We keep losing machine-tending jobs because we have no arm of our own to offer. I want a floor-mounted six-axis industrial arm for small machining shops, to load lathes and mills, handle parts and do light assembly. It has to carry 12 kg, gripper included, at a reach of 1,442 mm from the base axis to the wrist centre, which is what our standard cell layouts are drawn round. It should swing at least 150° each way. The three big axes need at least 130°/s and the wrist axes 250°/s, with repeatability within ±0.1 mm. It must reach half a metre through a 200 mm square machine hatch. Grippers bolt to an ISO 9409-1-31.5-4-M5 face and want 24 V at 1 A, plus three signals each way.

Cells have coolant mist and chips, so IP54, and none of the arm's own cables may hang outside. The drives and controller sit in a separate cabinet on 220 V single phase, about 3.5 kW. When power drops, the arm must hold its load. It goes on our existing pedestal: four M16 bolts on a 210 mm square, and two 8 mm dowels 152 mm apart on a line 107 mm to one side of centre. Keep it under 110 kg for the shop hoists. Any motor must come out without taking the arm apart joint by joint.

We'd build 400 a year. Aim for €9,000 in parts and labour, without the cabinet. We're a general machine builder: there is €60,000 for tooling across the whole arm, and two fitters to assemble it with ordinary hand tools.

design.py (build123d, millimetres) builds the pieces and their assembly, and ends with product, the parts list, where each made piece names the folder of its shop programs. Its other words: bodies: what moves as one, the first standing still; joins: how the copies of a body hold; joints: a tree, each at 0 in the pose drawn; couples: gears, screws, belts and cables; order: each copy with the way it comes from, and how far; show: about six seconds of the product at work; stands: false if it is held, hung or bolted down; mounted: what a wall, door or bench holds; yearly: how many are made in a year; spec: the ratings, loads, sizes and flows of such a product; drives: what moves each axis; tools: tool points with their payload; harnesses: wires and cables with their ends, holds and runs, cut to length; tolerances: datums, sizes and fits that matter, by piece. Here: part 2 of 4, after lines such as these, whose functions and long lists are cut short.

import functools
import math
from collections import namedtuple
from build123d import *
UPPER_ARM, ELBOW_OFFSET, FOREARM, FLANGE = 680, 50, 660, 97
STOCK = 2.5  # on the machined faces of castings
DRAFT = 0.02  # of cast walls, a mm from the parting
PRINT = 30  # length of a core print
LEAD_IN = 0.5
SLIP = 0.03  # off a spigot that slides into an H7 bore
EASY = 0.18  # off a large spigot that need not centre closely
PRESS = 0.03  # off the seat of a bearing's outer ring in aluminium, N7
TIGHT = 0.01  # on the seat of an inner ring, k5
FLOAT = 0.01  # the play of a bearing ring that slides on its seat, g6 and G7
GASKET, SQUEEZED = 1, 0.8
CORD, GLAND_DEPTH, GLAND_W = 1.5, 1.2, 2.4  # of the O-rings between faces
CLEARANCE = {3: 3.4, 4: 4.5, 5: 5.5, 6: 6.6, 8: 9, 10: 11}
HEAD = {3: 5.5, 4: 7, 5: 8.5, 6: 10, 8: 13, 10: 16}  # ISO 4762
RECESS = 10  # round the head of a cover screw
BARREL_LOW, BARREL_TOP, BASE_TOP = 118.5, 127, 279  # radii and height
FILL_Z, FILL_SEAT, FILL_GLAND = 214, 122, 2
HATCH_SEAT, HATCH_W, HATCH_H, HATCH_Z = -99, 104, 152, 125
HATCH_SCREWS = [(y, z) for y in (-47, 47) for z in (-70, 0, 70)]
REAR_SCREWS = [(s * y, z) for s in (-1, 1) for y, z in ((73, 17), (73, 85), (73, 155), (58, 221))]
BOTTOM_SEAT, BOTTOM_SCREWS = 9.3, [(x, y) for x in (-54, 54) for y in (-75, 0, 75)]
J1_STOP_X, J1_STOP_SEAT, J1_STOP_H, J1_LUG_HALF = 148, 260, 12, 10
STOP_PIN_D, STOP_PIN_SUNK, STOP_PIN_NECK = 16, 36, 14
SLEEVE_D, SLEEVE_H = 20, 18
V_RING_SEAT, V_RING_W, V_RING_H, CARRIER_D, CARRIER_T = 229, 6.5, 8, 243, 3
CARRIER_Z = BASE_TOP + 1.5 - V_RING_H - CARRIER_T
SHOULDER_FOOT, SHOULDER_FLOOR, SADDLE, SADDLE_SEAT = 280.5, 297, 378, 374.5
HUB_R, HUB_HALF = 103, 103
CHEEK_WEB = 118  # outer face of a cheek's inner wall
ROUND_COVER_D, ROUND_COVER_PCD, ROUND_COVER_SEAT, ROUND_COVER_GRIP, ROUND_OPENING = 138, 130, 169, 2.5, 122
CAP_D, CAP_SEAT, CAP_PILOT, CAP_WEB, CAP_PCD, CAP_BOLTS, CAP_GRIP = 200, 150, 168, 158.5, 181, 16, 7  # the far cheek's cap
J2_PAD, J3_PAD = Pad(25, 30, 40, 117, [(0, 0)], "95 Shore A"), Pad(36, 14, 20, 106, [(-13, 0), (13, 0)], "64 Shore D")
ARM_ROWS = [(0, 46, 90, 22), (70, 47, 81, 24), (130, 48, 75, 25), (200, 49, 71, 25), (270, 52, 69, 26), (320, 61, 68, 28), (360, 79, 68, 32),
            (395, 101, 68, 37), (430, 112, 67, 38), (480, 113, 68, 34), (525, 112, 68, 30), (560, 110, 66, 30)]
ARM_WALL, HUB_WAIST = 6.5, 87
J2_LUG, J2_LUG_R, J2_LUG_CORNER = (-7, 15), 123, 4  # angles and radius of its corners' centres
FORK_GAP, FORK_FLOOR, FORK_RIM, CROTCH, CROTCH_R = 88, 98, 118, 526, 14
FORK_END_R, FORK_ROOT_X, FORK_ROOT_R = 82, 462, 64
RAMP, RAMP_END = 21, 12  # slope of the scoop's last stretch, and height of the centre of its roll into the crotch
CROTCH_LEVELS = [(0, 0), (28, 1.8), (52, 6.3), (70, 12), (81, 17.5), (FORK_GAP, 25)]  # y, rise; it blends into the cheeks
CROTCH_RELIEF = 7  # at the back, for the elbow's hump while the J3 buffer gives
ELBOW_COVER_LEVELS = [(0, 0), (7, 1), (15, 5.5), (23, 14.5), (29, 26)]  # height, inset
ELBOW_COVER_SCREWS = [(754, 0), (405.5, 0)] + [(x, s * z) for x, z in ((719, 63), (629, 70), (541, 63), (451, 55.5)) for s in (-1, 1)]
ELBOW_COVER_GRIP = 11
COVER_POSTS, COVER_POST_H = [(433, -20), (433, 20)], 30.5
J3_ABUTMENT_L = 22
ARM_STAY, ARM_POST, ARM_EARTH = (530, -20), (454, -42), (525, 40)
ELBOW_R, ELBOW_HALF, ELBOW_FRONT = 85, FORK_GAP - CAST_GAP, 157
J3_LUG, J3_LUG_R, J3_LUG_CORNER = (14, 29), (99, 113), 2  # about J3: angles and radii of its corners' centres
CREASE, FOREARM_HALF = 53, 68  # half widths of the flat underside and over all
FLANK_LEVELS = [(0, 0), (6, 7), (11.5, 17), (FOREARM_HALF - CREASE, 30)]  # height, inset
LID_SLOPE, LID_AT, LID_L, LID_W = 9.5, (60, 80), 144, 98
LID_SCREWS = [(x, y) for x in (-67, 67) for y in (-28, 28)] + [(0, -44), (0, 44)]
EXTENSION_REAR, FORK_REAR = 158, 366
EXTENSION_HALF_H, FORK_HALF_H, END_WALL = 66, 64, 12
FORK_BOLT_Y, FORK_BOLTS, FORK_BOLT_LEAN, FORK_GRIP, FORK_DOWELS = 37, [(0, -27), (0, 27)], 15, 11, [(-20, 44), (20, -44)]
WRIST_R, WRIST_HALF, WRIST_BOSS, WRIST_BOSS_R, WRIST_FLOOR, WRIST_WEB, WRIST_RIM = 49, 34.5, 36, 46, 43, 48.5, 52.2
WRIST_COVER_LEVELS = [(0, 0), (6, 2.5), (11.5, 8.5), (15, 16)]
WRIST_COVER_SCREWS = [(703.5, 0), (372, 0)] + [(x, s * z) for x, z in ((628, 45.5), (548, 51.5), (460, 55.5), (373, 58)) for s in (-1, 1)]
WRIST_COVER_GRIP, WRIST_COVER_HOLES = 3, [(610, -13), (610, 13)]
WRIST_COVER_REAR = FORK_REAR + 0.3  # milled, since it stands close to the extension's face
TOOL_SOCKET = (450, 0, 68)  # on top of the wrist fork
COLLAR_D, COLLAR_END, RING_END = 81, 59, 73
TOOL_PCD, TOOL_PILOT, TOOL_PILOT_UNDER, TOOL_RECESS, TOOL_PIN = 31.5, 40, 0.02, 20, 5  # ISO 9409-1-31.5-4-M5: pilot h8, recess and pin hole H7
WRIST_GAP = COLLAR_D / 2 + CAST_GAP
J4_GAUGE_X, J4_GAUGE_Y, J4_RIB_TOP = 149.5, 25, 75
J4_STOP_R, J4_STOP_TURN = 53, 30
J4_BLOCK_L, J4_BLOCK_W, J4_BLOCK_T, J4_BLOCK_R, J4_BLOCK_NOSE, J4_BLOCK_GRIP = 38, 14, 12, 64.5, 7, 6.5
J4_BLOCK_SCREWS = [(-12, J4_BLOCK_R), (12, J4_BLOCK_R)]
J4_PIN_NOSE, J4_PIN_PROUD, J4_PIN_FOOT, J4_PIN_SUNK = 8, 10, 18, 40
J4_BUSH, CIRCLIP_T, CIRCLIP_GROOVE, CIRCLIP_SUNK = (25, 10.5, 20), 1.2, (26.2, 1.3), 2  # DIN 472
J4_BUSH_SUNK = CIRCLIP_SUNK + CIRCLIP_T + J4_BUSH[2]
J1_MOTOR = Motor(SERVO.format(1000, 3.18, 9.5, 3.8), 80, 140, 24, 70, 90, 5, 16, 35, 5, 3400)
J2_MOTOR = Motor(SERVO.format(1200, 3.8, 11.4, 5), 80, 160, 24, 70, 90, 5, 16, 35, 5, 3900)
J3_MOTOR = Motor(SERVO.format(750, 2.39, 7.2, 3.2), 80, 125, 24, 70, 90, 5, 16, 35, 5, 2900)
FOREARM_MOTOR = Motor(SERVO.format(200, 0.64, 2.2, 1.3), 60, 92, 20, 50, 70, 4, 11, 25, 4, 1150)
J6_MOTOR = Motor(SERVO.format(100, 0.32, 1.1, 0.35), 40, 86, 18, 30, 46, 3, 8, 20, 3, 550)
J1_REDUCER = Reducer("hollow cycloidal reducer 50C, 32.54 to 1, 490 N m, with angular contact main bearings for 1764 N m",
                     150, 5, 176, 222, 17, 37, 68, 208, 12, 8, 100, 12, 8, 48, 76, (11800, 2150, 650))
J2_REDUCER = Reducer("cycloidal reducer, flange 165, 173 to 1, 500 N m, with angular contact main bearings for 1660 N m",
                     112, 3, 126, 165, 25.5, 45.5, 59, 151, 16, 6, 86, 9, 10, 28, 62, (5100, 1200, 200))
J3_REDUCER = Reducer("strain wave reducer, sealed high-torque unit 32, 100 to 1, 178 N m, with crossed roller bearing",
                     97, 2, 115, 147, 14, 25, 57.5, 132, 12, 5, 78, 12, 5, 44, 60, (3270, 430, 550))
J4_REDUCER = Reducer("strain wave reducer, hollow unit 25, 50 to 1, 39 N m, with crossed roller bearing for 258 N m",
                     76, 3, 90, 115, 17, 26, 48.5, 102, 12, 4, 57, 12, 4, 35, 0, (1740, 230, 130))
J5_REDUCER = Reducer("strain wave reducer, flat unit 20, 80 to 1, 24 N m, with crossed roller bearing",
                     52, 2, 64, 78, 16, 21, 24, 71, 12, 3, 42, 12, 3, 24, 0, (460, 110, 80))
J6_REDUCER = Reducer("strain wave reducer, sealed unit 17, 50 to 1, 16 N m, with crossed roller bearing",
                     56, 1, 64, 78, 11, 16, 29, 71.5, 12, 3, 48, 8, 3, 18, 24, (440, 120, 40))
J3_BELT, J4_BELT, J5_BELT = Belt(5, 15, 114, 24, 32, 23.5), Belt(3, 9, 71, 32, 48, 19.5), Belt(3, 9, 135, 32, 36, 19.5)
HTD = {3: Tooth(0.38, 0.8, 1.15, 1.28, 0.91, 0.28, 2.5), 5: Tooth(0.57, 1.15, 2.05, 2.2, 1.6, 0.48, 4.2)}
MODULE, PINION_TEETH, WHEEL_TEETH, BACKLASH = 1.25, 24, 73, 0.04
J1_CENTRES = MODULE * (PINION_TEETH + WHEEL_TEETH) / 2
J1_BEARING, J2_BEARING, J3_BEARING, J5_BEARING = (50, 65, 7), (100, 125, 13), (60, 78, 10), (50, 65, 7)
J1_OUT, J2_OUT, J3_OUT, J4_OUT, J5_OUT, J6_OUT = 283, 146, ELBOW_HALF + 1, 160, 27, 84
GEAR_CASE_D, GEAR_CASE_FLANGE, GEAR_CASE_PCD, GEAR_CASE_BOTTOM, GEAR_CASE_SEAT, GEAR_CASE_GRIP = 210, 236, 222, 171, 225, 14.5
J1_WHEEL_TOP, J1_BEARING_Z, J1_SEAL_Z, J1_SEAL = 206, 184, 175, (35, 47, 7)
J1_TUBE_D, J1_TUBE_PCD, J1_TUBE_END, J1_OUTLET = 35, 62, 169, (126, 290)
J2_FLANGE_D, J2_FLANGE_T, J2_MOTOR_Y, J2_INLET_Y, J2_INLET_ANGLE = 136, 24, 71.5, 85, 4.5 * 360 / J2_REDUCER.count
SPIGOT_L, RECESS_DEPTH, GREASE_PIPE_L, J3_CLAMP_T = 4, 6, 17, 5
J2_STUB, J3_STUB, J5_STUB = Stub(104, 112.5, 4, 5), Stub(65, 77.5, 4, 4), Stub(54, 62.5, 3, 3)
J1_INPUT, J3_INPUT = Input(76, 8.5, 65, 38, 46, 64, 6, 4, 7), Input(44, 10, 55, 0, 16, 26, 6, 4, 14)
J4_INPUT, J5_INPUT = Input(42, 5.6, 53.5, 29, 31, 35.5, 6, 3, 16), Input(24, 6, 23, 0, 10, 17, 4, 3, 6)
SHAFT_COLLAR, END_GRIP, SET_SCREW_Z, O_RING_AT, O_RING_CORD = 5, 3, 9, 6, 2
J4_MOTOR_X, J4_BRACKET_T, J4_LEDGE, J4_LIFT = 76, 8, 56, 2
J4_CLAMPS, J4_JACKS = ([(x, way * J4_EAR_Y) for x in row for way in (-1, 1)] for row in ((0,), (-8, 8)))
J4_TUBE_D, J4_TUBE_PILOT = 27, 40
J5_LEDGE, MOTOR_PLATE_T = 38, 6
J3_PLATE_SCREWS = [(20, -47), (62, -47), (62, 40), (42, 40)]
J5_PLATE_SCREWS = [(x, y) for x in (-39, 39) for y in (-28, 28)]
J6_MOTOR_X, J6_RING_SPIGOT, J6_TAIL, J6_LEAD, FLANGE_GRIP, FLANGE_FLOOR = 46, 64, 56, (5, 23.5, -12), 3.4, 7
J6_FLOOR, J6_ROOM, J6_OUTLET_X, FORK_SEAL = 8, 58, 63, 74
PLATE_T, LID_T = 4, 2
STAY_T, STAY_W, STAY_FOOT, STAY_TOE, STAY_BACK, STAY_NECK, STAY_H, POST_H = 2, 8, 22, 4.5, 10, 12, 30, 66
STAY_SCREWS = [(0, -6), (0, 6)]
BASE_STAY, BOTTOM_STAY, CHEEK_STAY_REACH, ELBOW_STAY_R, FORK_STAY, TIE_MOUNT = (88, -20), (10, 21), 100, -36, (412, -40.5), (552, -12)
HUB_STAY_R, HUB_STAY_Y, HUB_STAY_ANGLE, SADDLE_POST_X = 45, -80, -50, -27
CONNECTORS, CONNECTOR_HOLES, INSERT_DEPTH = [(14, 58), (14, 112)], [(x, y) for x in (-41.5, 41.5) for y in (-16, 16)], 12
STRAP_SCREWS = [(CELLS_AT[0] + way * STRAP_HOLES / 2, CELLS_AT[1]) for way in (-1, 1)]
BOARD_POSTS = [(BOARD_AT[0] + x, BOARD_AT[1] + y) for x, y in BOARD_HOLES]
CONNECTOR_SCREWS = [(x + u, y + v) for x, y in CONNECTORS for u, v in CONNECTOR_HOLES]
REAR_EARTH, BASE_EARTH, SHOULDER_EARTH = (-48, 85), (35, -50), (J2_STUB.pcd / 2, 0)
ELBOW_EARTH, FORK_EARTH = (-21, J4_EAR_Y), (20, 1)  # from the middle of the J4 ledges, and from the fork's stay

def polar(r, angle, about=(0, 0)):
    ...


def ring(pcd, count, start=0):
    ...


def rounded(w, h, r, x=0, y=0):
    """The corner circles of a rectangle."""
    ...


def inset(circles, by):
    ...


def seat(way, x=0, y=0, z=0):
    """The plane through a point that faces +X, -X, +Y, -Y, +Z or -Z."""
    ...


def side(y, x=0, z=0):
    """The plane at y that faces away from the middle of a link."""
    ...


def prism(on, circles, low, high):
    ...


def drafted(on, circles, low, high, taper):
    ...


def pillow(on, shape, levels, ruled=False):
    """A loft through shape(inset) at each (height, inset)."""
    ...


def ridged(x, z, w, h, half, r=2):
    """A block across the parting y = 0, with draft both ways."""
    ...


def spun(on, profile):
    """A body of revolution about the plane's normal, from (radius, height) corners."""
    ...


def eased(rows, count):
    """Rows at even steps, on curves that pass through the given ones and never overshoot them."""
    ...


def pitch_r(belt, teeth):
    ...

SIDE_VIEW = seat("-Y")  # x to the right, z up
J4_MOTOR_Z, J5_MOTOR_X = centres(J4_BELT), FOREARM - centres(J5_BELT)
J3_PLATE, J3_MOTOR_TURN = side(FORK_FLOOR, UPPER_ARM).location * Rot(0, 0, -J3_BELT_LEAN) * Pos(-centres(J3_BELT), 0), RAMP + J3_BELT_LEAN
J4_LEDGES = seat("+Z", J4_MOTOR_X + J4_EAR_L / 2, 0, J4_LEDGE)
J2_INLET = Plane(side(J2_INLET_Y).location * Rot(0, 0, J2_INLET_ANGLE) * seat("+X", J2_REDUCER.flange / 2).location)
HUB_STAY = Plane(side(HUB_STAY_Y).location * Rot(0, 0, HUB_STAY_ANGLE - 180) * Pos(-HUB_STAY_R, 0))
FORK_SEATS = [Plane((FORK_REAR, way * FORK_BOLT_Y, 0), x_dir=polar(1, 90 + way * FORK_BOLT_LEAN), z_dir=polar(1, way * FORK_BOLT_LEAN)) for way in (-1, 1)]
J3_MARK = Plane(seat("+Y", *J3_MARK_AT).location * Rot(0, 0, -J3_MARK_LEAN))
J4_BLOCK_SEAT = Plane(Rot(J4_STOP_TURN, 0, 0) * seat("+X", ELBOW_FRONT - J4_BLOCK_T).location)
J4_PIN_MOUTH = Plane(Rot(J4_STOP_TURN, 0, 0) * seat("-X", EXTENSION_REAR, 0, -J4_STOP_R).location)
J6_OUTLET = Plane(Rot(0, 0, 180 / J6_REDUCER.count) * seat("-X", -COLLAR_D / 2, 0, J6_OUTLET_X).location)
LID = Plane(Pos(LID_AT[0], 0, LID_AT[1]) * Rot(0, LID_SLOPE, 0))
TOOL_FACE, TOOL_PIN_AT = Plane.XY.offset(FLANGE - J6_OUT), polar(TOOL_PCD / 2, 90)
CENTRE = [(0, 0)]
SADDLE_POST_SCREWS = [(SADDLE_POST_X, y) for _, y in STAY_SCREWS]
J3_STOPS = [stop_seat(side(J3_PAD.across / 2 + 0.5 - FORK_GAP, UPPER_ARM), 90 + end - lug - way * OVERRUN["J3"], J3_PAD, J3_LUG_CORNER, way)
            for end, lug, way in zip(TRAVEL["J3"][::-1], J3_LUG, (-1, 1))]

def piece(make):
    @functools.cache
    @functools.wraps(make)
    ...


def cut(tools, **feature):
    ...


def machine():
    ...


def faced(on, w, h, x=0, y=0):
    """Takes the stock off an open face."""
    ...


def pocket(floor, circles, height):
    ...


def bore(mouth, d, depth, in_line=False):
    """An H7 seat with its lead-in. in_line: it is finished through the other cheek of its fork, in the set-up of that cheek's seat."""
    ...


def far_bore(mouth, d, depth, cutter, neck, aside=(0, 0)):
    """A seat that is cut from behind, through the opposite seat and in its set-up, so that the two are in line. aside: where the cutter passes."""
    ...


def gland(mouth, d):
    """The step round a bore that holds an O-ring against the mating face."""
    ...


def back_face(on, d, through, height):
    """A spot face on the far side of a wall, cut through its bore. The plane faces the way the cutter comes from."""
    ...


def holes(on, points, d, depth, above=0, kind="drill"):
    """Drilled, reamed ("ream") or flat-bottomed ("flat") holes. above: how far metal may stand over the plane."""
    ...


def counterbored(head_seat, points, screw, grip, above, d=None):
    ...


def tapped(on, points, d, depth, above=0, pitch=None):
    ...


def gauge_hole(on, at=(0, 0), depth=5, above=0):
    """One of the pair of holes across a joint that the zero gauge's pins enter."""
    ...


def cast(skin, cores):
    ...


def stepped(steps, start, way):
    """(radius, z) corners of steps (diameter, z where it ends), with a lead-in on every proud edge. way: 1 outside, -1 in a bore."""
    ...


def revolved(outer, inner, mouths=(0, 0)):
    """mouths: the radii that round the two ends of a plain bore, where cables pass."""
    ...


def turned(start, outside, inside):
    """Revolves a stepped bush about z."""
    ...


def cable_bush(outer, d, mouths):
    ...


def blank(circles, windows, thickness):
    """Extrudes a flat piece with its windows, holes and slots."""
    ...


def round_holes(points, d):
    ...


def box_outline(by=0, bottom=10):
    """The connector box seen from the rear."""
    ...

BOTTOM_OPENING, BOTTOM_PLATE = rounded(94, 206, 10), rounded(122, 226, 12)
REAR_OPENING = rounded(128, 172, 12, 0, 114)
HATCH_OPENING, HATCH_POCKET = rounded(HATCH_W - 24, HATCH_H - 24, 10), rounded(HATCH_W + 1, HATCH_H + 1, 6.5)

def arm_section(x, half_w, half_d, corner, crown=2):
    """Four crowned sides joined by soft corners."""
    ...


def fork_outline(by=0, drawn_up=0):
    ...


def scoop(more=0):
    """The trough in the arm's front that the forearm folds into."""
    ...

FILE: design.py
def crotch(wall=0):
    """The scoop steepens to clear the rolling forearm, and rounds over into the root of the fork."""
    def shape(rise):
        x, r = CROTCH - CROTCH_R + rise / 3, wall - CROTCH_R
        start = polar(-110, -RAMP, polar(-r, 90 - RAMP, (x, RAMP_END + rise)))
        return [(CROTCH + 50, -110, 0), (CROTCH + 50, 130, 0), (start[0], 130, 0), (*start, 0), (x, RAMP_END + rise, r),
                (x + 1.5 - r, 0, 0), (x - CROTCH_RELIEF, -55, r), (x - 27, -57 + r, 0), (x - 27, -110, 0)]
    return pillow(SIDE_VIEW, shape, [(way * y * (1 + wall / 100), rise) for way in (-1, 1) for y, rise in CROTCH_LEVELS[::way] if y or way > 0])


@functools.cache
def upper_arm_casting():
    axis = Plane((0, 0, 0), x_dir=(-1, 0, 0), z_dir=(0, 1, 0))
    abutments = [prism(on, rounded(J3_PAD.radial, J3_PAD.across + 5, 0, 0, 2.5 * way), -J3_ABUTMENT_L, 0) for on, way in zip(J3_STOPS, (1, -1))]
    with BuildPart() as skin:
        add(Solid.make_loft([arm_section(*row) for row in eased(ARM_ROWS, 25)]), clean=False)
        heel = Face(arm_section(*ARM_ROWS[0])).split(Plane.XY, Keep.TOP)
        add(Solid.revolve(heel, 180, Axis((0, 0, 0), (0, -1, 0))), clean=False)
        with BuildPart(mode=Mode.PRIVATE) as hub:
            half = [(HUB_WAIST - 3, 30), (HUB_R, 80), (HUB_R, HUB_HALF + STOCK)]
            add(spun(axis, [(r, -y) for r, y in half[::-1]] + half))
            fillet([e for e in hub.edges().filter_by(GeomType.CIRCLE) if abs(abs(e.arc_center.Y) - 80) < 0.1], 50)
        add(hub.part, clean=False)
        add(prism(SIDE_VIEW, fork_outline(), -FORK_RIM - STOCK, FORK_RIM + STOCK), clean=False)
        add(scoop(), mode=Mode.SUBTRACT, clean=False)
        add(crotch(), mode=Mode.SUBTRACT, clean=False)
        add(abutments, clean=False)
        rear, front = ([(*polar(80, a + 20 * way), 0), (*polar(HUB_R + 3, a + 4.3 * way), -4), (*polar(J2_LUG_R, a), J2_LUG_CORNER)] for a, way in zip(J2_LUG, (-1, 1)))
        lug = prism(SIDE_VIEW, [*rear, (0, 0, J2_LUG_R + J2_LUG_CORNER - 0.1), *front[::-1]], 30, HUB_HALF - 1)  # J2 stop lug, with blends at its root
        add(lug.fillet(2.5, [e for e in lug.edges().group_by(Axis.Y)[0] if e.center().X > 80]), clean=False)
    with BuildPart() as gap:
        add(prism(Plane.XY, rounded(260, 2 * FORK_GAP, 0, CROTCH + 141), -110, 110))
        add(prism(side(J3_OUT, UPPER_ARM), [(0, 0, 49)], -STOCK, 5), mode=Mode.SUBTRACT)  # land for the J3 output
        for way, d in ((1, J3_REDUCER.recess), (-1, J3_STUB.d)):  # both seats are cored
            add(prism(side(way * FORK_FLOOR, UPPER_ARM), [(0, 0, d / 2 - STOCK)], -PRINT, STOCK))
        add(abutments, mode=Mode.SUBTRACT)
    with BuildPart() as room:
        rows = [(x, min(w - ARM_WALL * (1.2 if 300 < x < 420 else 1), FORK_GAP), d - ARM_WALL, min(c - 4, 20)) for x, w, d, c in ARM_ROWS[1:-2]]
        add(Solid.make_loft([arm_section(*row) for row in eased([(25, 39, 79, 20), *rows, (CROTCH + 8, *rows[-1][1:])], 22)]), clean=False)
        add(scoop(5.5), mode=Mode.SUBTRACT, clean=False)
        add(crotch(5), mode=Mode.SUBTRACT, clean=False)
        ledge, pilot, mouth = J2_OUT - J2_REDUCER.seat - J2_FLANGE_T, J2_FLANGE_D / 2 - STOCK, J2_REDUCER.flange / 2 - STOCK
        waist = [(78, -34), (82, -20), (82, 20), (78, 34)]  # follows the heel, for an even wall
        add(spun(axis, [(60, -HUB_HALF - PRINT), (60, -86), (93, -86), (93, -76), *waist, (83, 50), (pilot, ledge - 19),
                        (pilot, ledge + STOCK), (mouth, ledge + STOCK), (mouth, HUB_HALF + PRINT)]), clean=False)
        add(prism(HUB_STAY, rounded(55, STAY_FOOT + 2, 4, -23), -10, 1.5), mode=Mode.SUBTRACT, clean=False)  # tongue for the cable stay
        add(prism(Plane(J3_PLATE * Rot(0, 0, J3_MOTOR_TURN)), rounded(78, 78, 10), -30, 5), clean=False)
        add(prism(side(-FORK_FLOOR, FORK_ROOT_X - 3), rounded(84, 72, 26), -30, 5), clean=False)
        for way in (-1, 1):
            add(prism(side(way * FORK_FLOOR), fork_outline(13.5), 1.5, FORK_RIM - FORK_FLOOR + PRINT), clean=False)
    return skin.part, [gap.part, room.part]


@piece
def make_upper_arm():
    with BuildPart() as arm:
        cast(*upper_arm_casting())
        for way in (-1, 1):
            faced(side(way * HUB_HALF), 2 * HUB_R, 2 * HUB_R)
            faced(side(way * FORK_RIM), 366, 2 * FORK_END_R, 580)
            pocket(side(way * FORK_FLOOR), fork_outline(12), FORK_RIM - FORK_FLOOR)
            tapped(side(way * FORK_RIM), ELBOW_COVER_SCREWS, 4, 11)
        ledge = side(J2_OUT - J2_REDUCER.seat - J2_FLANGE_T)
        pocket(ledge, [(0, 0, J2_REDUCER.flange / 2 + 0.5)], HUB_HALF - ledge.origin.Y)
        bore(ledge, J2_FLANGE_D, 7)
        holes(J2_INLET, CENTRE, 15, 1, HUB_R - J2_REDUCER.flange / 2)
        tapped(ledge, ring(J2_REDUCER.pcd, J2_REDUCER.count), J2_REDUCER.screw, 14)
        far_bore(side(-HUB_HALF), J2_BEARING[1] - PRESS, J2_BEARING[2], 95, 48, polar(-10, -HUB_STAY_ANGLE))
        pocket(HUB_STAY, rounded(22, 34, 6.5, 2), 2)
        tapped(HUB_STAY, STAY_SCREWS, 4, 11.5)
        drive, support, motor = side(FORK_FLOOR, UPPER_ARM), side(-FORK_FLOOR, UPPER_ARM), Plane(J3_PLATE)
        bore(drive, J3_REDUCER.recess, 16, in_line=True)
        back_face(side(J3_OUT, UPPER_ARM), 100, J3_REDUCER.recess, 3)
        holes(drive, ring(J3_REDUCER.out_pcd, J3_REDUCER.out_count), CLEARANCE[J3_REDUCER.out_screw], 13)
        pocket(Plane(J3_PLATE * Rot(0, 0, J3_MOTOR_TURN)).offset(-18), rounded(86, 83, 8.5), 18 + FORK_RIM - FORK_FLOOR)  # the motor slides 2 each way
        tapped(motor, J3_PLATE_SCREWS, 4, 7.2)
        bore(support, J3_STUB.d, 11)
        tapped(support, ring(J3_STUB.pcd, 6, 30), J3_STUB.screw, 7.2)
        gauge_hole(seat("+X", UPPER_ARM + FORK_END_R, -(FORK_GAP + FORK_FLOOR) / 2), above=1)  # zero of J3
        for on in J3_STOPS:
            tapped(on, J3_PAD.screws, 4, 7.2)
        tapped(side(-FORK_FLOOR), [(x + v, z) for x, z in (ARM_STAY, ARM_POST) for _, v in STAY_SCREWS] + [ARM_EARTH], 4, 7.2)
        gauge_hole(seat("+Z", 0, -HUB_HALF + 4, HUB_R), above=1)
        machine()
    return arm.part


def cover_shell(shape, levels, wall, screws):
    """Skin and core of a dished cover with stock on its rim and a boss under each screw."""
    with BuildPart() as hollow:
        top = levels[-1][0]
        add(pillow(Plane.XY, shape, [(-STOCK - 1, wall)] + [(h - wall * h / top, by + wall * (1.2 - h / top)) for h, by in levels[1:]]))
        add([drafted(Plane.XY, [(x, y, 8)], -STOCK - 2, top, -1) for x, y in screws], mode=Mode.SUBTRACT, clean=False)
        add(pillow(Plane.XY, shape, [(-STOCK, wall - 1), (-PRINT / 2, wall - 0.5)], True), clean=False)
    return pillow(Plane.XY, lambda by: shape(by, True), [(-STOCK, -0.3)] + levels[1:]), [hollow.part]


@functools.cache
def elbow_cover_casting():
    top = ELBOW_COVER_LEVELS[-1][0]
    shell, cores = cover_shell(lambda by, outside=False: fork_outline(by, 0.3), ELBOW_COVER_LEVELS, 4, ELBOW_COVER_SCREWS)
    with BuildPart() as skin:
        add(shell, clean=False)
        flare = [(top - 11, 12.5), (top - 6, 8.8), (top - 2, 7.2), (top + 3, 6.5)]  # the posts blend into the cover
        add([pillow(Plane(origin=at), lambda r: [(0, 0, r)], flare) for at in COVER_POSTS], clean=False)
    return skin.part, cores


@piece
def make_elbow_cover():
    with BuildPart() as cover:
        cast(*elbow_cover_casting())
        faced(seat("-Z"), 366, 2 * FORK_END_R, 580)
        posts = Plane.XY.offset(COVER_POST_H)
        faced(posts, 16, 56, COVER_POSTS[0][0])
        tapped(posts, COVER_POSTS, 5, 10)
        counterbored(Plane.XY.offset(ELBOW_COVER_GRIP), ELBOW_COVER_SCREWS, 4, ELBOW_COVER_GRIP, 14, RECESS + 1)
        machine()
    return cover.part


# ---- Elbow housing
def elbow_outline(by=0, front=ELBOW_FRONT + STOCK):
    """The elbow from the side: the front face, the sloping top, the hump, the barrel and the throat."""
    slope = math.tan(math.radians(LID_SLOPE))
    return [(front, by - EXTENSION_HALF_H, 0), (front, EXTENSION_HALF_H + 1 + slope * (ELBOW_FRONT - front) - by, 0),
            (-2, 14, 78.5 - by), (0, -ELBOW_OFFSET, ELBOW_R - by), (128, -122, -56 - by)]


def flanked(shape, crease=CREASE, levels=FLANK_LEVELS):
    """A body with a flat back and underside, drafted from its middle, and a crowned flank on each side."""
    with BuildPart() as body:
        add(pillow(SIDE_VIEW, shape, [(-crease, 0), (0, -DRAFT * crease), (crease, 0)], True))
        for way in (-1, 1):
            add(pillow(SIDE_VIEW, shape, [(way * (crease + h), by) for h, by in levels]), clean=False)
    return body.part


LID_OPENING = rounded(124, 76, 8)
J4_BLOCK_HEAD = [(way * (J4_BLOCK_L - J4_BLOCK_W) / 2, J4_BLOCK_R, J4_BLOCK_W / 2) for way in (1, -1)]


@functools.cache
def elbow_housing_casting():
    j3 = seat("+Y", 0, 0, -ELBOW_OFFSET)
    with BuildPart() as skin:
        add(flanked(elbow_outline), clean=False)
        add(spun(j3, [(ELBOW_R - 2.2, -ELBOW_HALF - STOCK), (ELBOW_R - 0.5, 0), (ELBOW_R - 2.2, ELBOW_HALF + STOCK)]), clean=False)
        near = seat("-Y", 0, 0, -ELBOW_OFFSET)
        (low, high), (inner, outer) = J3_LUG, J3_LUG_R  # J3 stop lug: it is struck at both ends, and flares into the flank
        lug = [(*polar(r, a), J3_LUG_CORNER) for r, a in ((inner, low), (outer, low), (outer, high), (inner, high))]
        add(pillow(near, lambda by: inset(lug, by), [(0.5 - ELBOW_HALF, 0), (-FOREARM_HALF - 3, -0.3), (-FOREARM_HALF - 1, -1.2), (1 - FOREARM_HALF, -4), (-CREASE - 3, -5)], True), clean=False)
        add(drafted(J3_MARK, rounded(18, 30, 4), -12, 0, 2), clean=False)
        add(ridged(J4_GAUGE_X - 0.5, J4_RIB_TOP - 7, 19, 14, 46, 2), clean=False)  # rib for the J4 stop and zero gauge
    with BuildPart() as room:
        add(flanked(lambda by: elbow_outline(by + 6.5), CREASE - 3, [(0, 0), (5, 6), (9, 14), (12, 24)]), clean=False)
        add(prism(seat("+X", 121), rounded(200, 200, 0), 0, 60), mode=Mode.SUBTRACT, clean=False)  # wall of the J4 reducer
        add(prism(j3, [(0, 0, ELBOW_R - 3)], -80, -46), mode=Mode.SUBTRACT, clean=False)  # wall of the J3 reducer
        add(prism(LID, rounded(LID_L + 14, 150, 0), -8, 20), mode=Mode.SUBTRACT, clean=False)  # rim of the lid
        for way in (-1, 1):  # ledges for the J4 motor bracket
            add(prism(Plane.XY, rounded(40, 40, 3, J4_MOTOR_X + 5, way * 52), J4_LEDGE - 12, 80), mode=Mode.SUBTRACT, clean=False)
        add(prism(LID, LID_OPENING, -14, PRINT), clean=False)
        add(spun(j3, [(71, -ELBOW_HALF - PRINT), (71, -63), (55, -63), (55, 40), (68, 55), (68, 71), (36.5, 71), (36.5, ELBOW_HALF + PRINT)]), clean=False)
        add(spun(seat("+X"), [(42.5, 115), (42.5, 136.5), (55.5, 136.5), (55.5, ELBOW_FRONT + PRINT)]), clean=False)
    return skin.part, [room.part]


@piece
def make_elbow_housing():
    with BuildPart() as elbow:
        cast(*elbow_housing_casting())
        for way in (-1, 1):
            faced(side(way * ELBOW_HALF, 0, -ELBOW_OFFSET), 2 * ELBOW_R, 2 * ELBOW_R)
        faced(seat("+X", ELBOW_FRONT), 2 * FOREARM_HALF, 2 * FOREARM_HALF + 20)
        for ledge, unit, start in ((side(J3_REDUCER.seat - J3_OUT, 0, -ELBOW_OFFSET), J3_REDUCER, 0), (seat("+X", J4_OUT - J4_REDUCER.seat), J4_REDUCER, 15)):
            pocket(ledge, [(0, 0, unit.flange / 2 + 0.5)], unit.seat)
            bore(ledge, unit.body, 16)
            tapped(ledge, ring(unit.pcd, unit.count, start), unit.screw, 2.1 * unit.screw)
        far_bore(side(ELBOW_HALF, 0, -ELBOW_OFFSET), J3_BEARING[1] - PRESS, J3_BEARING[2], 70, 56)
        pocket(LID, rounded(LID_L + 1, LID_W + 1, 12.5), 7)
        tapped(LID, LID_SCREWS, 4, 10)
        pocket(J4_LEDGES, rounded(60, 83, 5.5, 1), 26)
        tapped(J4_LEDGES, J4_CLAMPS + [ELBOW_EARTH], 4, 9.5)
        pocket(J4_BLOCK_SEAT, inset(J4_BLOCK_HEAD, -0.15), J4_BLOCK_T)
        tapped(J4_BLOCK_SEAT, J4_BLOCK_SCREWS, 5, 11)
        gauge_hole(seat("+Z", J4_GAUGE_X, J4_GAUGE_Y, J4_RIB_TOP), depth=8, above=1)
        pocket(J3_MARK.offset(-2.4), [(0, -13, 2.5), (0, 13, 2.5)], 3)
        machine()
    return elbow.part


# ---- Forearm
@functools.cache
def forearm_extension_casting():
    def shape(by, rear=EXTENSION_REAR - STOCK, front=FORK_REAR + STOCK):
        return [(front, by - FORK_HALF_H, 0), (front, FORK_HALF_H - by, 0), (rear, EXTENSION_HALF_H - by, 0), (rear, by - EXTENSION_HALF_H, 0)]
    with BuildPart() as room:
        add(flanked(lambda by: shape(by + 5, EXTENSION_REAR + END_WALL + 1.5, FORK_REAR - END_WALL - 2), CREASE - 2, [(0, 0), (5, 6), (9, 14), (12, 25)]), clean=False)
        add(spun(seat("+X"), [(J4_TUBE_PILOT / 2 - STOCK, EXTENSION_REAR - PRINT), (J4_TUBE_PILOT / 2 - STOCK, 250), (35, 250), (35, FORK_REAR + PRINT)]), clean=False)
        add(drafted(J4_PIN_MOUTH, [(0, 0, 18), (0, 20, 18)], -END_WALL, -J4_PIN_SUNK - 5, 3), mode=Mode.SUBTRACT, clean=False)  # boss of the J4 stop pin
    return flanked(shape), [room.part]

@piece
def make_forearm_extension():
    with BuildPart() as extension:
        cast(*forearm_extension_casting())
        rear, floor, front = seat("-X", EXTENSION_REAR), seat("-X", J4_OUT), seat("+X", FORK_REAR)
        for end in (rear, front):
            faced(end, 2 * FOREARM_HALF, 2 * FOREARM_HALF)
        bore(rear, J4_REDUCER.out, J4_OUT - EXTENSION_REAR)
        bore(floor, J4_TUBE_PILOT, 13)
        back_face(seat("-X", EXTENSION_REAR + END_WALL), 68, J4_TUBE_PILOT, 3)
        holes(floor, ring(J4_REDUCER.out_pcd, J4_REDUCER.out_count), CLEARANCE[J4_REDUCER.out_screw], 13)
        bore(J4_PIN_MOUTH, J4_BUSH[0], J4_BUSH_SUNK)
        holes(J4_PIN_MOUTH.offset(-J4_BUSH_SUNK), CENTRE, J4_PIN_FOOT, J4_PIN_SUNK - J4_BUSH_SUNK, kind="flat")
        back_face(J4_PIN_MOUTH.offset(-CIRCLIP_SUNK), CIRCLIP_GROOVE[0], J4_BUSH[0] - 3, CIRCLIP_GROOVE[1])
        gland(front, FORK_SEAL)
        gauge_hole(seat("+Z", EXTENSION_REAR + END_WALL / 2, J4_GAUGE_Y, EXTENSION_HALF_H), above=1)
        for on in FORK_SEATS:
            tapped(on, FORK_BOLTS, 8, 18.5, 1.5)
        holes(front, FORK_DOWELS, 5.98, 8, kind="ream")
        machine()
    return extension.part


def wrist_outline(by=0, rear=FORK_REAR, flare=0):
    """The wrist fork from the side: it tapers along two long arcs to a round tip. flare: how much more the rear is drawn in."""
    sweep, middle = 1500, by * (1 + flare * 0.6)
    return [(rear, by * (1 + flare) - FORK_HALF_H, 0), (435 + 3 * flare * by, sweep - 61.3, sweep - middle), (FOREARM, 0, WRIST_R - by),
            (435 + 3 * flare * by, 61.3 - sweep, sweep - middle), (rear, FORK_HALF_H - by * (1 + flare), 0)]


@functools.cache
def wrist_fork_casting():
    with BuildPart() as skin:
        add(pillow(SIDE_VIEW, lambda by: wrist_outline(by, FORK_REAR - STOCK), [(-WRIST_RIM - STOCK, 0), (0, -DRAFT * CREASE), (WRIST_RIM + STOCK, 0)], True))
        add(spun(Plane(origin=TOOL_SOCKET), [(17, -12), (15, 1.5)]), clean=False)
    with BuildPart() as gap:
        add(prism(SIDE_VIEW, [(520, 85, 0), (515, 0, -60), (520, -85, 0), (735, -85, 0), (735, 85, 0)], -WRIST_GAP, WRIST_GAP))
        cheek = [(510, WRIST_GAP - 7, 0), (580, WRIST_GAP - 30, 30), (740, WRIST_GAP, 0)]  # the cheeks thicken toward their root
        add(prism(Plane.XY, [(x, -y, r) for x, y, r in cheek] + cheek[::-1], -90, 90), mode=Mode.INTERSECT)
        for way, d in ((-1, J5_REDUCER.body), (1, J5_STUB.d)):  # bosses round J5, with cored seats
            add(prism(side(way * WRIST_BOSS, FOREARM), [(0, 0, WRIST_BOSS_R)], -STOCK, 10), mode=Mode.SUBTRACT)
            add(prism(side(way * WRIST_WEB, FOREARM), [(0, 0, d / 2 - STOCK)], -PRINT, STOCK))
    with BuildPart() as room:
        inner = FORK_REAR + END_WALL + 1.5
        add(prism(SIDE_VIEW, [(inner + 4, -54, 4), (515, -47, 6), (517, 0, 52), (515, 47, 6), (inner + 4, 54, 4)], -29, 29))
        add(prism(SIDE_VIEW, rounded(76, 84, 6, inner + 38), 0, 50))  # hand hole, belt side
        add(prism(SIDE_VIEW, rounded(66, 63, 6, J5_MOTOR_X), 0, 50))
        add(prism(SIDE_VIEW, rounded(166, 76, 14, inner + 83, 2.5), -50, 0))  # hand hole, cable side
        add(prism(SIDE_VIEW, rounded(18, 84, 6, inner + 9), -50, 0))
        for way in (-1, 1):
            add(prism(side(way * WRIST_WEB), wrist_outline(11.2, inner), 0, 10 + PRINT))
    return skin.part, [gap.part, room.part]


@piece
def make_wrist_fork():
    with BuildPart() as fork:
        cast(*wrist_fork_casting())
        for way in (-1, 1):
            faced(side(way * WRIST_RIM), 348, 2 * FORK_HALF_H, 536)
            tapped(side(way * WRIST_RIM), WRIST_COVER_SCREWS, 4, 7.5)
            pocket(side(way * WRIST_FLOOR, FOREARM), [(0, 0, J5_REDUCER.flange / 2 + 0.5)], WRIST_RIM - WRIST_FLOOR)
        drive, support, ledge = side(-WRIST_FLOOR, FOREARM), side(WRIST_FLOOR, FOREARM), side(-J5_LEDGE, J5_MOTOR_X)
        bore(drive, J5_REDUCER.body, 10)
        tapped(drive, ring(J5_REDUCER.pcd, J5_REDUCER.count), J5_REDUCER.screw, 8.5)
        bore(support, J5_STUB.d, 10, in_line=True)
        for way, through in ((-1, J5_REDUCER.body), (1, J5_STUB.d)):
            back_face(side(way * WRIST_BOSS, FOREARM), 2 * WRIST_BOSS_R + 1, through, 3)
        gauge_hole(seat("+Z", FOREARM, (WRIST_BOSS + WRIST_GAP) / 2, WRIST_BOSS_R), above=1)  # zero of J5
        tapped(support, ring(J5_STUB.pcd, 6, 30), J5_STUB.screw, 8.5)
        pocket(ledge, rounded(102, 74, 6.5), 11)
        tapped(ledge, J5_PLATE_SCREWS, 4, 11)
        stay = side(J5_LEDGE, *FORK_STAY)
        pocket(stay, rounded(60, 18, 5.5, 10), 11)
        tapped(stay, [at[::-1] for at in STAY_SCREWS] + [FORK_EARTH], 4, 11)
        mount = side(WRIST_FLOOR, *TIE_MOUNT)
        pocket(mount, rounded(14, 26, 5.5, 0, 5), WRIST_WEB - WRIST_FLOOR + 0.5)
        tapped(mount, CENTRE, 4, 7.2)
        rear = seat("-X", FORK_REAR)
        faced(rear, 2 * CREASE + 6, 2 * FORK_HALF_H + 2)
        pocket(rear.offset(-END_WALL - 3), [(0, 0, 31)], END_WALL + 3)
        for on in FORK_SEATS:
            holes(on.offset(FORK_GRIP), FORK_BOLTS, HEAD[8] + 1, 0, 16, "flat")
            holes(on.offset(FORK_GRIP), FORK_BOLTS, CLEARANCE[8], FORK_GRIP + 1.5)
        hole, slot = [(y, -z) for y, z in FORK_DOWELS]
        holes(rear, [hole], 6, 8.6, kind="ream")
        pocket(rear.offset(-8.6), [(*polar(by, math.degrees(math.atan2(*slot[::-1])), slot), 3) for by in (-0.5, 0.5)], 8.6)  # the second dowel only clocks
        socket = Plane(origin=TOOL_SOCKET)
        faced(socket, 32, 32)
        tapped(socket, CENTRE, 16, 16, pitch=1.5)
        machine()
    return fork.part


@functools.cache
def wrist_cover_casting():
    def shape(by, outside=False):
        return wrist_outline(by, WRIST_COVER_REAR + by / 25 + (-STOCK if outside else 4), 0.8)
    return cover_shell(shape, WRIST_COVER_LEVELS, 3.5, WRIST_COVER_SCREWS)


@piece
def make_wrist_cover():
    with BuildPart() as cover:
        cast(*wrist_cover_casting())
        faced(seat("-Z"), 348, 2 * FORK_HALF_H, 536)
        pocket(Plane.XY.offset(-0.5), [(WRIST_COVER_REAR - 7, y, 7) for y in (-FOREARM_HALF, FOREARM_HALF)], WRIST_COVER_LEVELS[-1][0] + 1)  # rear end
        counterbored(Plane.XY.offset(WRIST_COVER_GRIP), WRIST_COVER_SCREWS, 4, WRIST_COVER_GRIP, 13, RECESS)
        pocket(Plane.XY.offset(WRIST_COVER_GRIP), [(x, 0, RECESS / 2 + 0.1) for x in (FORK_REAR - 2, WRIST_COVER_SCREWS[1][0])], 13)  # open to the seam
        for x in (J5_MOTOR_X, FOREARM):  # cleared over the J5 pulleys
            pocket(seat("-Z", x, 0, WRIST_COVER_LEVELS[-1][0] - 2.5), [(0, 0, 21)], 3)
        tapped(Plane.XY.offset(WRIST_COVER_LEVELS[-1][0]), WRIST_COVER_HOLES, 4, 5.5)
        machine()
    return cover.part


# ---- Wrist body
@functools.cache
def wrist_body_casting():
    with BuildPart() as skin:
        add(spun(seat("+X"), [(38.5, 0), (38.5, WRIST_R + 2)]))
        for z in (-22, 22):  # pads on the neck
            add(ridged(41.5, z, 19, 13, WRIST_HALF - 0.5))
        add(prism(SIDE_VIEW, rounded(200, 200, 0), -WRIST_HALF + 0.5, WRIST_HALF - 0.5), mode=Mode.INTERSECT)
        add(spun(SIDE_VIEW, [(WRIST_R - 1.2, -WRIST_HALF - 1.5), (WRIST_R - 0.5, 0), (WRIST_R - 1.2, WRIST_HALF + 1.5)]))
        add(spun(seat("+X"), [(COLLAR_D / 2, WRIST_R + 1), (COLLAR_D / 2, COLLAR_END + 1.5)]))
    with BuildPart() as room:
        add(spun(seat("+Y"), [(43, -21), (43, 23), (28, 23), (28, WRIST_HALF + PRINT)]))
        add(prism(seat("+X"), rounded(44, 46, 3, 1), 0, 45))
        add(prism(seat("+X"), rounded(19, 12, 3, J6_LEAD[0], J6_LEAD[1] - 1.5), 0, 44))  # passes the J6 leads
        add(spun(seat("-X"), [(14, 30), (12.5, 42.5)]))  # clears the J6 encoder
        add(spun(seat("+X"), [(29, 40), (29, COLLAR_END + PRINT)]))
    return skin.part, [room.part]


@piece
def make_wrist_body():
    with BuildPart() as wrist:
        cast(*wrist_body_casting())
        for way in (-1, 1):
            pocket(side(way * WRIST_HALF), [(0, 0, WRIST_R)], 2)
        pocket(side(-J5_OUT - 1.5), [(0, 0, J5_REDUCER.body / 2 + 0.75)], WRIST_HALF - J5_OUT - 1.5)
        pocket(side(-J5_OUT - 0.2), [(0, 0, J5_REDUCER.out / 2 - 1)], 1.5)
        pocket(side(7 - J5_OUT), [(0, 0, 17.5)], 7)  # lets the cutter through to the pilot
        far_bore(side(-J5_OUT - 1.5), J5_REDUCER.out, 1.5, 34, 16)
        holes(side(-J5_OUT), ring(J5_REDUCER.out_pcd, J5_REDUCER.out_count), CLEARANCE[J5_REDUCER.out_screw], 7)
        pocket(side(22), [(0, 0, 30.5)], WRIST_HALF - 22)
        bore(side(WRIST_HALF), J5_BEARING[1] - PRESS, J5_BEARING[2])
        pocket(seat("+Y", 0, 3.5 - J5_OUT), [(0, 0, 25)], 3)
        gauge_hole(seat("+Z", 0, WRIST_HALF - 4.5, WRIST_R - 1), above=1)  # zero of J5
        gauge_hole(seat("+Z", WRIST_R - 5, 0, 38), depth=4, above=1)  # zero of J6
        nose = seat("+X", COLLAR_END)
        faced(nose, COLLAR_D, COLLAR_D)
        bore(nose, J6_RING_SPIGOT, COLLAR_END - J6_MOTOR_X + 1)
        tapped(nose, ring(J6_REDUCER.pcd, J6_REDUCER.count), J6_REDUCER.screw, 6.8)
        machine()
    return wrist.part


# ---- Turned pieces
def bolt_holes(on, pcd, count, screw, depth, start=0):
    holes(on, ring(pcd, count, start), CLEARANCE[screw], depth + 0.5)


def motor_screws(motor, turned_by=0):
    return ring(motor.pcd, 4, 45 + turned_by)


@piece
def make_j1_gear_case():
    top, floor = J1_OUT - J1_REDUCER.seat, J1_BEARING_Z + J1_BEARING[2]
    with BuildPart() as case:
        turned(GEAR_CASE_BOTTOM, [(GEAR_CASE_D - EASY, GEAR_CASE_SEAT), (GEAR_CASE_FLANGE, top)],
               [(J1_TUBE_D + 3, J1_SEAL_Z), (J1_SEAL[1], J1_BEARING_Z - 1), (J1_BEARING[1] + FLOAT, floor), (160, FILL_Z - 2), (J1_REDUCER.body, top)])  # the bearing floats 1 over its floor
        tapped(seat("+Z", z=top), ring(J1_REDUCER.pcd, J1_REDUCER.count), J1_REDUCER.screw, 17)
        counterbored(seat("+Z", z=GEAR_CASE_SEAT + GEAR_CASE_GRIP), ring(GEAR_CASE_PCD, 12, 15), 6, GEAR_CASE_GRIP, top - GEAR_CASE_SEAT - GEAR_CASE_GRIP)
        motor = seat("-Z", 0, J1_CENTRES, GEAR_CASE_BOTTOM)
        gland(motor, J1_MOTOR.pilot)
        bore(motor.offset(-GLAND_DEPTH), J1_MOTOR.pilot, 2.5)
        pocket(motor.offset(-45), [(0, 0, 19)], 45)  # room for the pinion
        tapped(motor, motor_screws(J1_MOTOR), J1_MOTOR.screw, 13.5)
        pocket(seat("-Z", z=207), rounded(30, 140, 11, -103), 207 - GEAR_CASE_BOTTOM)  # clears the frame of the hatch
        inlet, under = side(-GEAR_CASE_D / 2, 0, FILL_Z), seat("-Z", z=GEAR_CASE_BOTTOM)
        holes(inlet, CENTRE, 6, 27)  # grease comes in under the reducer
        tapped(inlet, CENTRE, 10, 10, pitch=1)
        tapped(under, [(BASE_EARTH[0], -BASE_EARTH[1])], 4, 9)
        machine()
    return case.part


def gear_teeth(teeth, low, high):
    """Involute gaps of a 20 degree spur gear."""
    # The flanks are ground after hardening; the stock that the hob leaves for it is not drawn
    pitch, angle = MODULE * teeth / 2, math.radians(20)
    base, root = pitch * math.cos(angle), pitch - 1.25 * MODULE

    def half_tooth(r):
        slope = math.acos(min(base / r, 1))
        return math.degrees((math.pi * MODULE / 2 - BACKLASH) / (2 * pitch) + math.tan(angle) - angle - math.tan(slope) + slope)
    radii, edges = (root, pitch, pitch + MODULE + 0.1), []
    flanks = [[polar(r, 360 * k / teeth + way * half_tooth(r)) for r in radii[::-way]] for k in range(teeth) for way in (-1, 1)]
    for flank, following in zip(flanks, flanks[1:] + flanks[:1]):
        edges += [Edge.make_three_point_arc(*flank), Edge.make_line(flank[-1], following[0])]
    gaps = Solid.extrude(Pos(0, 0, low) * Face(Wire.make_circle(pitch + 3 * MODULE), [Wire(edges)]), (0, 0, high - low))
    cut([gaps], kind="teeth", teeth=teeth, low=low, high=high)


def keyway(motor, low, high):
    """DIN 6885 keyway in a hub."""
    to = motor.shaft / 2 + 0.46 * motor.key
    cut([prism(Plane.XY, rounded(to, motor.key, 0, to / 2), low, high)], kind="keyway", w=motor.key, to=to, low=low, high=high)


@piece
def make_j1_pinion():
    end = J1_MOTOR.reach + 1
    with BuildPart() as pinion:
        turned(SHAFT_COLLAR, [(26, end - 15), (MODULE * (PINION_TEETH + 2), end)], [(J1_MOTOR.shaft, end)])
        keyway(J1_MOTOR, SHAFT_COLLAR, end)
        gear_teeth(PINION_TEETH, end - 15, end)
        machine()
    return pinion.part


@piece
def make_j1_wheel():
    end = J1_WHEEL_TOP - J1_BEARING_Z
    with BuildPart() as wheel:
        turned(-2, [(J1_INPUT.pilot - SLIP, 0), (MODULE * (WHEEL_TEETH + 2), 13), (54, end - J1_BEARING[2]), (J1_BEARING[0] + TIGHT, end)], [(J1_INPUT.bore, end)])
        counterbored(Plane.XY.offset(J1_INPUT.grip), ring(J1_INPUT.pcd, J1_INPUT.count), J1_INPUT.screw, J1_INPUT.grip, 13 - J1_INPUT.grip)
        gear_teeth(WHEEL_TEETH, 0, 13)
        machine()
    return wheel.part


@piece
def make_j1_cable_tube():
    with BuildPart() as tube:
        end, r = J1_TUBE_END - SHOULDER_FLOOR, (J1_TUBE_D - SLIP) / 2
        nose = [(r - 1.5, end), (r, end + 5)]  # opens the seal's lip
        cable_bush(nose + stepped([(2 * r, 0), (J1_TUBE_PCD + 9, 3)], end, 1)[2:], J1_TUBE_D - 5, (0.6, 3))
        holes(Plane.XY.offset(3), ring(J1_TUBE_PCD, 4, 45) + SADDLE_POST_SCREWS, CLEARANCE[4], 3.5)
        machine()
    return tube.part


@piece
def make_j1_seal_carrier():
    """Bonded into the base with sealing retainer. The reducer passes through it."""
    with BuildPart() as carrier:
        top = BASE_TOP - CARRIER_Z
        turned(0, [(CARRIER_D - EASY, CARRIER_T), (V_RING_SEAT, top)], [(J1_REDUCER.flange + 2, top)])
    return carrier.part


@piece
def make_j2_motor_flange():
    top = J2_OUT - J2_REDUCER.seat - J2_MOTOR_Y
    with BuildPart() as flange:
        turned(0, [(J2_FLANGE_D - SLIP, top - J2_FLANGE_T), (J2_REDUCER.flange, top)],
               [(J2_MOTOR.pilot + 2 * GLAND_W, GLAND_DEPTH), (J2_MOTOR.pilot, 15), (J2_REDUCER.body, top)])
        bolt_holes(Plane.XY.offset(top), J2_REDUCER.pcd, J2_REDUCER.count, J2_REDUCER.screw, J2_FLANGE_T)
        tapped(seat("-Z"), motor_screws(J2_MOTOR), J2_MOTOR.screw, 10)
        inlet = Plane(side(J2_MOTOR_Y).location.inverse() * J2_INLET.location)
        holes(inlet, CENTRE, 5, (J2_REDUCER.flange - J2_MOTOR.pilot) / 2 + 1)  # grease comes in on the motor's side of the reducer
        tapped(inlet, CENTRE, 10, 10, pitch=1)
        machine()
    return flange.part


@piece
def make_j2_clamp_plate():
    face = J2_OUT - CAP_WEB
    end = face - RECESS_DEPTH + 0.3
    with BuildPart() as plate:
        turned(end, [(J2_REDUCER.recess - 2 * GLAND_DEPTH, face - SPIGOT_L), (J2_REDUCER.recess - SLIP, 0), (106, 5)], [])
        pocket(seat("-Z", z=-5), [(0, 0, 22)], -5 - end)
        bolt_holes(Plane.XY.offset(5), J2_REDUCER.out_pcd, J2_REDUCER.out_count, J2_REDUCER.out_screw, 5)
        tapped(Plane.XY.offset(5), CENTRE, 10, 12, pitch=1)  # old grease leaves here
        machine()
    return plate.part


@piece
def make_j3_clamp_ring():
    with BuildPart() as clamp:
        turned(J3_OUT - FORK_FLOOR - 2.5, [(J3_REDUCER.recess - SLIP, 0), (90, J3_CLAMP_T)], [(48, J3_CLAMP_T)])
        bolt_holes(Plane.XY.offset(J3_CLAMP_T), J3_REDUCER.out_pcd, J3_REDUCER.out_count, J3_REDUCER.out_screw, J3_CLAMP_T)
        machine()
    return clamp.part


def bearing_stub(stub, bearing, reach, earth=()):
    """A hollow pin that stands in a cheek, slides into the support bearing and passes the harness."""
    with BuildPart() as pin:
        steps = [(bearing[0] - FLOAT, 0.5 - reach), (stub.d - EASY, 0), (stub.pcd + 8.5, stub.flange)]
        cable_bush(stepped(steps, -reach - bearing[2], 1), bearing[0] - 9, (3, 3))
        holes(Plane.XY.offset(stub.flange), [*ring(stub.pcd, 6, 30), *earth], CLEARANCE[stub.screw], stub.flange + 0.5)
        machine()
    return pin.part


@piece
def make_j2_stub():
    return bearing_stub(J2_STUB, J2_BEARING, CHEEK_WEB - HUB_HALF, [SHOULDER_EARTH])


@piece
def make_j3_stub():
    return bearing_stub(J3_STUB, J3_BEARING, FORK_FLOOR - ELBOW_HALF)


@piece
def make_j5_stub():
    return bearing_stub(J5_STUB, J5_BEARING, WRIST_FLOOR - WRIST_HALF)


def tip_d(belt, teeth):
    return 2 * (pitch_r(belt, teeth) - HTD[belt.pitch].land)


def pulley_outline(belt, teeth):
    """HTD grooves: a round root, flanks that open outward, and rounded tips."""
    tooth, r = HTD[belt.pitch], tip_d(belt, teeth) / 2
    half = math.degrees(math.asin(tooth.mouth / 2 / (r - tooth.tip)))
    groove = [(r - tooth.tip, -half, tooth.tip), (r - tooth.depth + tooth.radius, 0, -tooth.radius), (r - tooth.tip, half, tooth.tip)]
    return [(*polar(at, 360 * k / teeth + angle), radius) for k in range(teeth) for at, angle, radius in groove]


def driven_pulley(belt, hub, neck, length, inside):
    """An HTD pulley for a reducer's input, turned from toothed pulley bar."""
    tips, bar = tip_d(belt, belt.driven), pulley_outline(belt, belt.driven)
    with BuildPart() as pulley:
        revolved(stepped([(hub.pilot - SLIP, 0), neck], -2, 1)[:-2] + [(neck[0] / 2, neck[1]), (tips / 2 + 0.1, neck[1]), (tips / 2 + 0.1, length)], stepped(inside, -2, -1))
        cut([rod(tips + 2, neck[1], length) - prism(Plane.XY, bar, 0, length)], kind="bar", circles=bar)
        bolt_holes(Plane.XY.offset(hub.grip), hub.pcd, hub.count, hub.screw, hub.grip)
        machine()
    return pulley.part


@piece
def make_j3_pulley():
    return driven_pulley(J3_BELT, J3_INPUT, (42, 28), 46, [(8, J3_INPUT.grip), (35, 46)])


@piece
def make_j4_pulley():
    return driven_pulley(J4_BELT, J4_INPUT, (41.5, 4), J4_INPUT.grip, [(J4_INPUT.bore, J4_INPUT.grip)])


@piece
def make_j5_pulley():
    return driven_pulley(J5_BELT, J5_INPUT, (26, 1.2), 11.5, [(5, J5_INPUT.grip), (24, 11.5)])


@piece
def make_j4_cable_tube():
    with BuildPart() as tube:
        cable_bush(stepped([(J4_TUBE_D, -8), (J4_TUBE_PILOT - SLIP, 0), (66, 4)], -86, 1), J4_TUBE_D - 4, (1.2, 3))
        bolt_holes(Plane.XY.offset(4), J4_REDUCER.out_pcd, J4_REDUCER.out_count, J4_REDUCER.out_screw, 4)
        machine()
    return tube.part


@piece
def make_j6_motor_ring():
    """Closes the J6 grease room, with an O-ring on the motor and one under the reducer's flange."""
    ledge = J6_OUT - J6_REDUCER.seat
    with BuildPart() as collar:
        turned(J6_MOTOR_X, [(J6_RING_SPIGOT - SLIP, COLLAR_END), (COLLAR_D, RING_END)],
               [(J6_MOTOR.pilot + 2 * GLAND_W, J6_MOTOR_X + GLAND_DEPTH), (J6_MOTOR.pilot, J6_MOTOR_X + J6_FLOOR), (J6_ROOM, ledge - GLAND_DEPTH),
                (J6_ROOM + 2 * GLAND_W, ledge), (J6_REDUCER.flange, RING_END)])
        bolt_holes(Plane.XY.offset(ledge), J6_REDUCER.pcd, J6_REDUCER.count, J6_REDUCER.screw, ledge - COLLAR_END)
        tapped(seat("-Z", z=J6_MOTOR_X), motor_screws(J6_MOTOR), J6_MOTOR.screw, 5.8)
        tapped(J6_OUTLET, CENTRE, 4, 7)  # old grease leaves here, after it has passed the whole reducer
        holes(J6_OUTLET, CENTRE, 3, (COLLAR_D - J6_ROOM) / 2 + 1)
        machine()
    return collar.part


@piece
def make_tool_flange():
    with BuildPart() as flange:  # ISO 9409-1-31.5-4-M5
        spigot = [(J6_REDUCER.recess - 2 * GLAND_DEPTH, -SPIGOT_L), (J6_REDUCER.recess - SLIP, 0)]  # with a step for its O-ring
        turned(0.3 - RECESS_DEPTH, [*spigot, (63, 6.5), (TOOL_PILOT - TOOL_PILOT_UNDER, FLANGE - J6_OUT)], [(5, FLANGE_FLOOR), (TOOL_RECESS, FLANGE - J6_OUT)])
        tapped(Plane.XY.offset(FLANGE_FLOOR), CENTRE, 6, 8)  # grease port
        counterbored(Plane.XY.offset(FLANGE_GRIP), ring(J6_REDUCER.out_pcd, J6_REDUCER.out_count), J6_REDUCER.out_screw, FLANGE_GRIP, 6.5 - FLANGE_GRIP, 6)
        tapped(TOOL_FACE, ring(TOOL_PCD, 4, 45), 5, 9)
        holes(TOOL_FACE, [TOOL_PIN_AT], TOOL_PIN, 7, kind="ream")
        holes(seat("+Y", 0, 63 / 2, 3.2), CENTRE, 3, 2.5)  # zero of J6, in line with the pin hole
        machine()
    return flange.part


@piece
def make_j1_stop_block():
    with BuildPart() as block:
        blank(rounded(22, 24, 2), [], J1_STOP_H)
        holes(Plane.XY.offset(J1_STOP_H), CENTRE, STOP_PIN_D, J1_STOP_H + 0.5, kind="ream")
        machine()
    return block.part


@piece
def make_j1_stop_pin():
    """Holds the drive's peak torque; in a crash at full speed it bends, and is replaced."""
    with BuildPart() as pin:
        turned(-STOP_PIN_SUNK, [(STOP_PIN_D + PRESS, J1_STOP_H), (STOP_PIN_NECK, J1_STOP_H + SLEEVE_H)], [])
        tapped(Plane.XY.offset(J1_STOP_H + SLEEVE_H), CENTRE, 6, 9)  # for a puller
        machine()
    return pin.part


@piece
def make_j4_stop_block():
    """Its head lies in a pocket of the elbow, which takes the blow; its nose stands between two of the reducer's screws."""
    half, root, tip = J4_BLOCK_NOSE / 2, J4_BLOCK_R - J4_BLOCK_W / 2, J4_STOP_R - J4_PIN_NOSE / 2
    nose = [(-half - 1, root - 1, -1), (1 - half, tip + 1, 1), (half - 1, tip + 1, 1), (half + 1, root - 1, -1)]
    with BuildPart() as block:
        blank(J4_BLOCK_HEAD + nose, [], J4_BLOCK_T)
        counterbored(Plane.XY.offset(J4_BLOCK_GRIP), J4_BLOCK_SCREWS, 5, J4_BLOCK_GRIP, J4_BLOCK_T - J4_BLOCK_GRIP)
        machine()
    return block.part


@piece
def make_j4_stop_pin():
    foot, shank, nose, end = J4_PIN_FOOT / 2 - 0.05, J4_BUSH[1] / 2 + 0.1, J4_PIN_NOSE / 2, 0.3 - J4_PIN_SUNK
    with BuildPart() as pin:
        revolved([(foot - 5, end), (foot, end + 1.5), (foot, end + 2.5), (foot - 2.5, -J4_BUSH_SUNK), (shank, -J4_BUSH_SUNK),
                  (shank, -4), (nose, 1), (nose, J4_PIN_PROUD - LEAD_IN), (nose - LEAD_IN, J4_PIN_PROUD)], [])
    return pin.part


# ---- Sheet pieces
def plate(circles, screws, thickness=PLATE_T, opening=None):
    with BuildPart() as sheet:
        blank(circles, round_holes(screws, CLEARANCE[4]) + ([opening] if opening else []), thickness)
    return sheet.part


@piece
def make_rear_plate():
    with BuildPart() as sheet:
        blank(box_outline(0.5), round_holes(REAR_SCREWS, CLEARANCE[4]) + round_holes(BOARD_POSTS, CLEARANCE[3]) + [rounded(61, 35, 2, *at) for at in CONNECTORS], PLATE_T)
        tapped(Plane.XY.offset(PLATE_T), CONNECTOR_SCREWS + STRAP_SCREWS + [REAR_EARTH], 4, PLATE_T + 1.5)
        machine()
    return sheet.part


@piece
def make_bottom_plate():
    with BuildPart() as sheet:
        blank(BOTTOM_PLATE, round_holes(BOTTOM_SCREWS, CLEARANCE[4]), PLATE_T)
        tapped(seat("+Z", *BOTTOM_STAY, PLATE_T), [(y, x) for x, y in STAY_SCREWS], 4, PLATE_T + 1.5)
        machine()
    return sheet.part


@piece
def make_elbow_lid():
    return plate(rounded(LID_L, LID_W, 12), LID_SCREWS, LID_T)


@piece
def make_rear_gasket():
    return plate(box_outline(0.5), REAR_SCREWS, GASKET, REAR_OPENING)


@piece
def make_bottom_gasket():
    return plate(BOTTOM_PLATE, BOTTOM_SCREWS, GASKET, BOTTOM_OPENING)


@piece
def make_hatch_gasket():
    return plate(rounded(HATCH_W, HATCH_H, 6), HATCH_SCREWS, GASKET, HATCH_OPENING)

@piece
def make_round_gasket():
    return plate([(0, 0, ROUND_COVER_D / 2 + 0.5)], ring(ROUND_COVER_PCD, 4), GASKET, [(0, 0, ROUND_OPENING / 2 - 1)])


@piece
def make_lid_gasket():
    return plate(rounded(LID_L, LID_W, 12), LID_SCREWS, GASKET, LID_OPENING)


@piece
def make_elbow_gasket():
    return plate(fork_outline(0.3), ELBOW_COVER_SCREWS, GASKET, fork_outline(12))


@piece
def make_wrist_gasket():
    return plate(wrist_outline(0, WRIST_COVER_REAR), WRIST_COVER_SCREWS, GASKET, wrist_outline(9.3, FORK_REAR + END_WALL))


def motor_seat(motor, thickness, turned_by=0):
    top = Plane.XY.offset(thickness)
    bore(top, motor.pilot, thickness + 0.5)
    tapped(top, motor_screws(motor, turned_by), motor.screw, thickness + 1.6)
    machine()


def motor_plate(motor, circles, screws, turned_by=0):
    """A plate that slides in its slots to tension a belt."""
    with BuildPart() as sheet:
        slots = [[(x - 2, y, CLEARANCE[4] / 2), (x + 2, y, CLEARANCE[4] / 2)] for x, y in screws]
        blank(circles, [[(0, 0, motor.pilot / 2 - 1)], *slots], MOTOR_PLATE_T)
        motor_seat(motor, MOTOR_PLATE_T, turned_by)
    return sheet.part


@piece
def make_j3_motor_plate():
    corners = [(*at, 6) for at in motor_screws(J3_MOTOR, J3_MOTOR_TURN)[:3]]
    return motor_plate(J3_MOTOR, [(64, -47, 7), (64, 40, 7), *corners, (18, -47, 7)], J3_PLATE_SCREWS, J3_MOTOR_TURN)


@piece
def make_j5_motor_plate():
    return motor_plate(FOREARM_MOTOR, rounded(96, 70, 6), J5_PLATE_SCREWS)
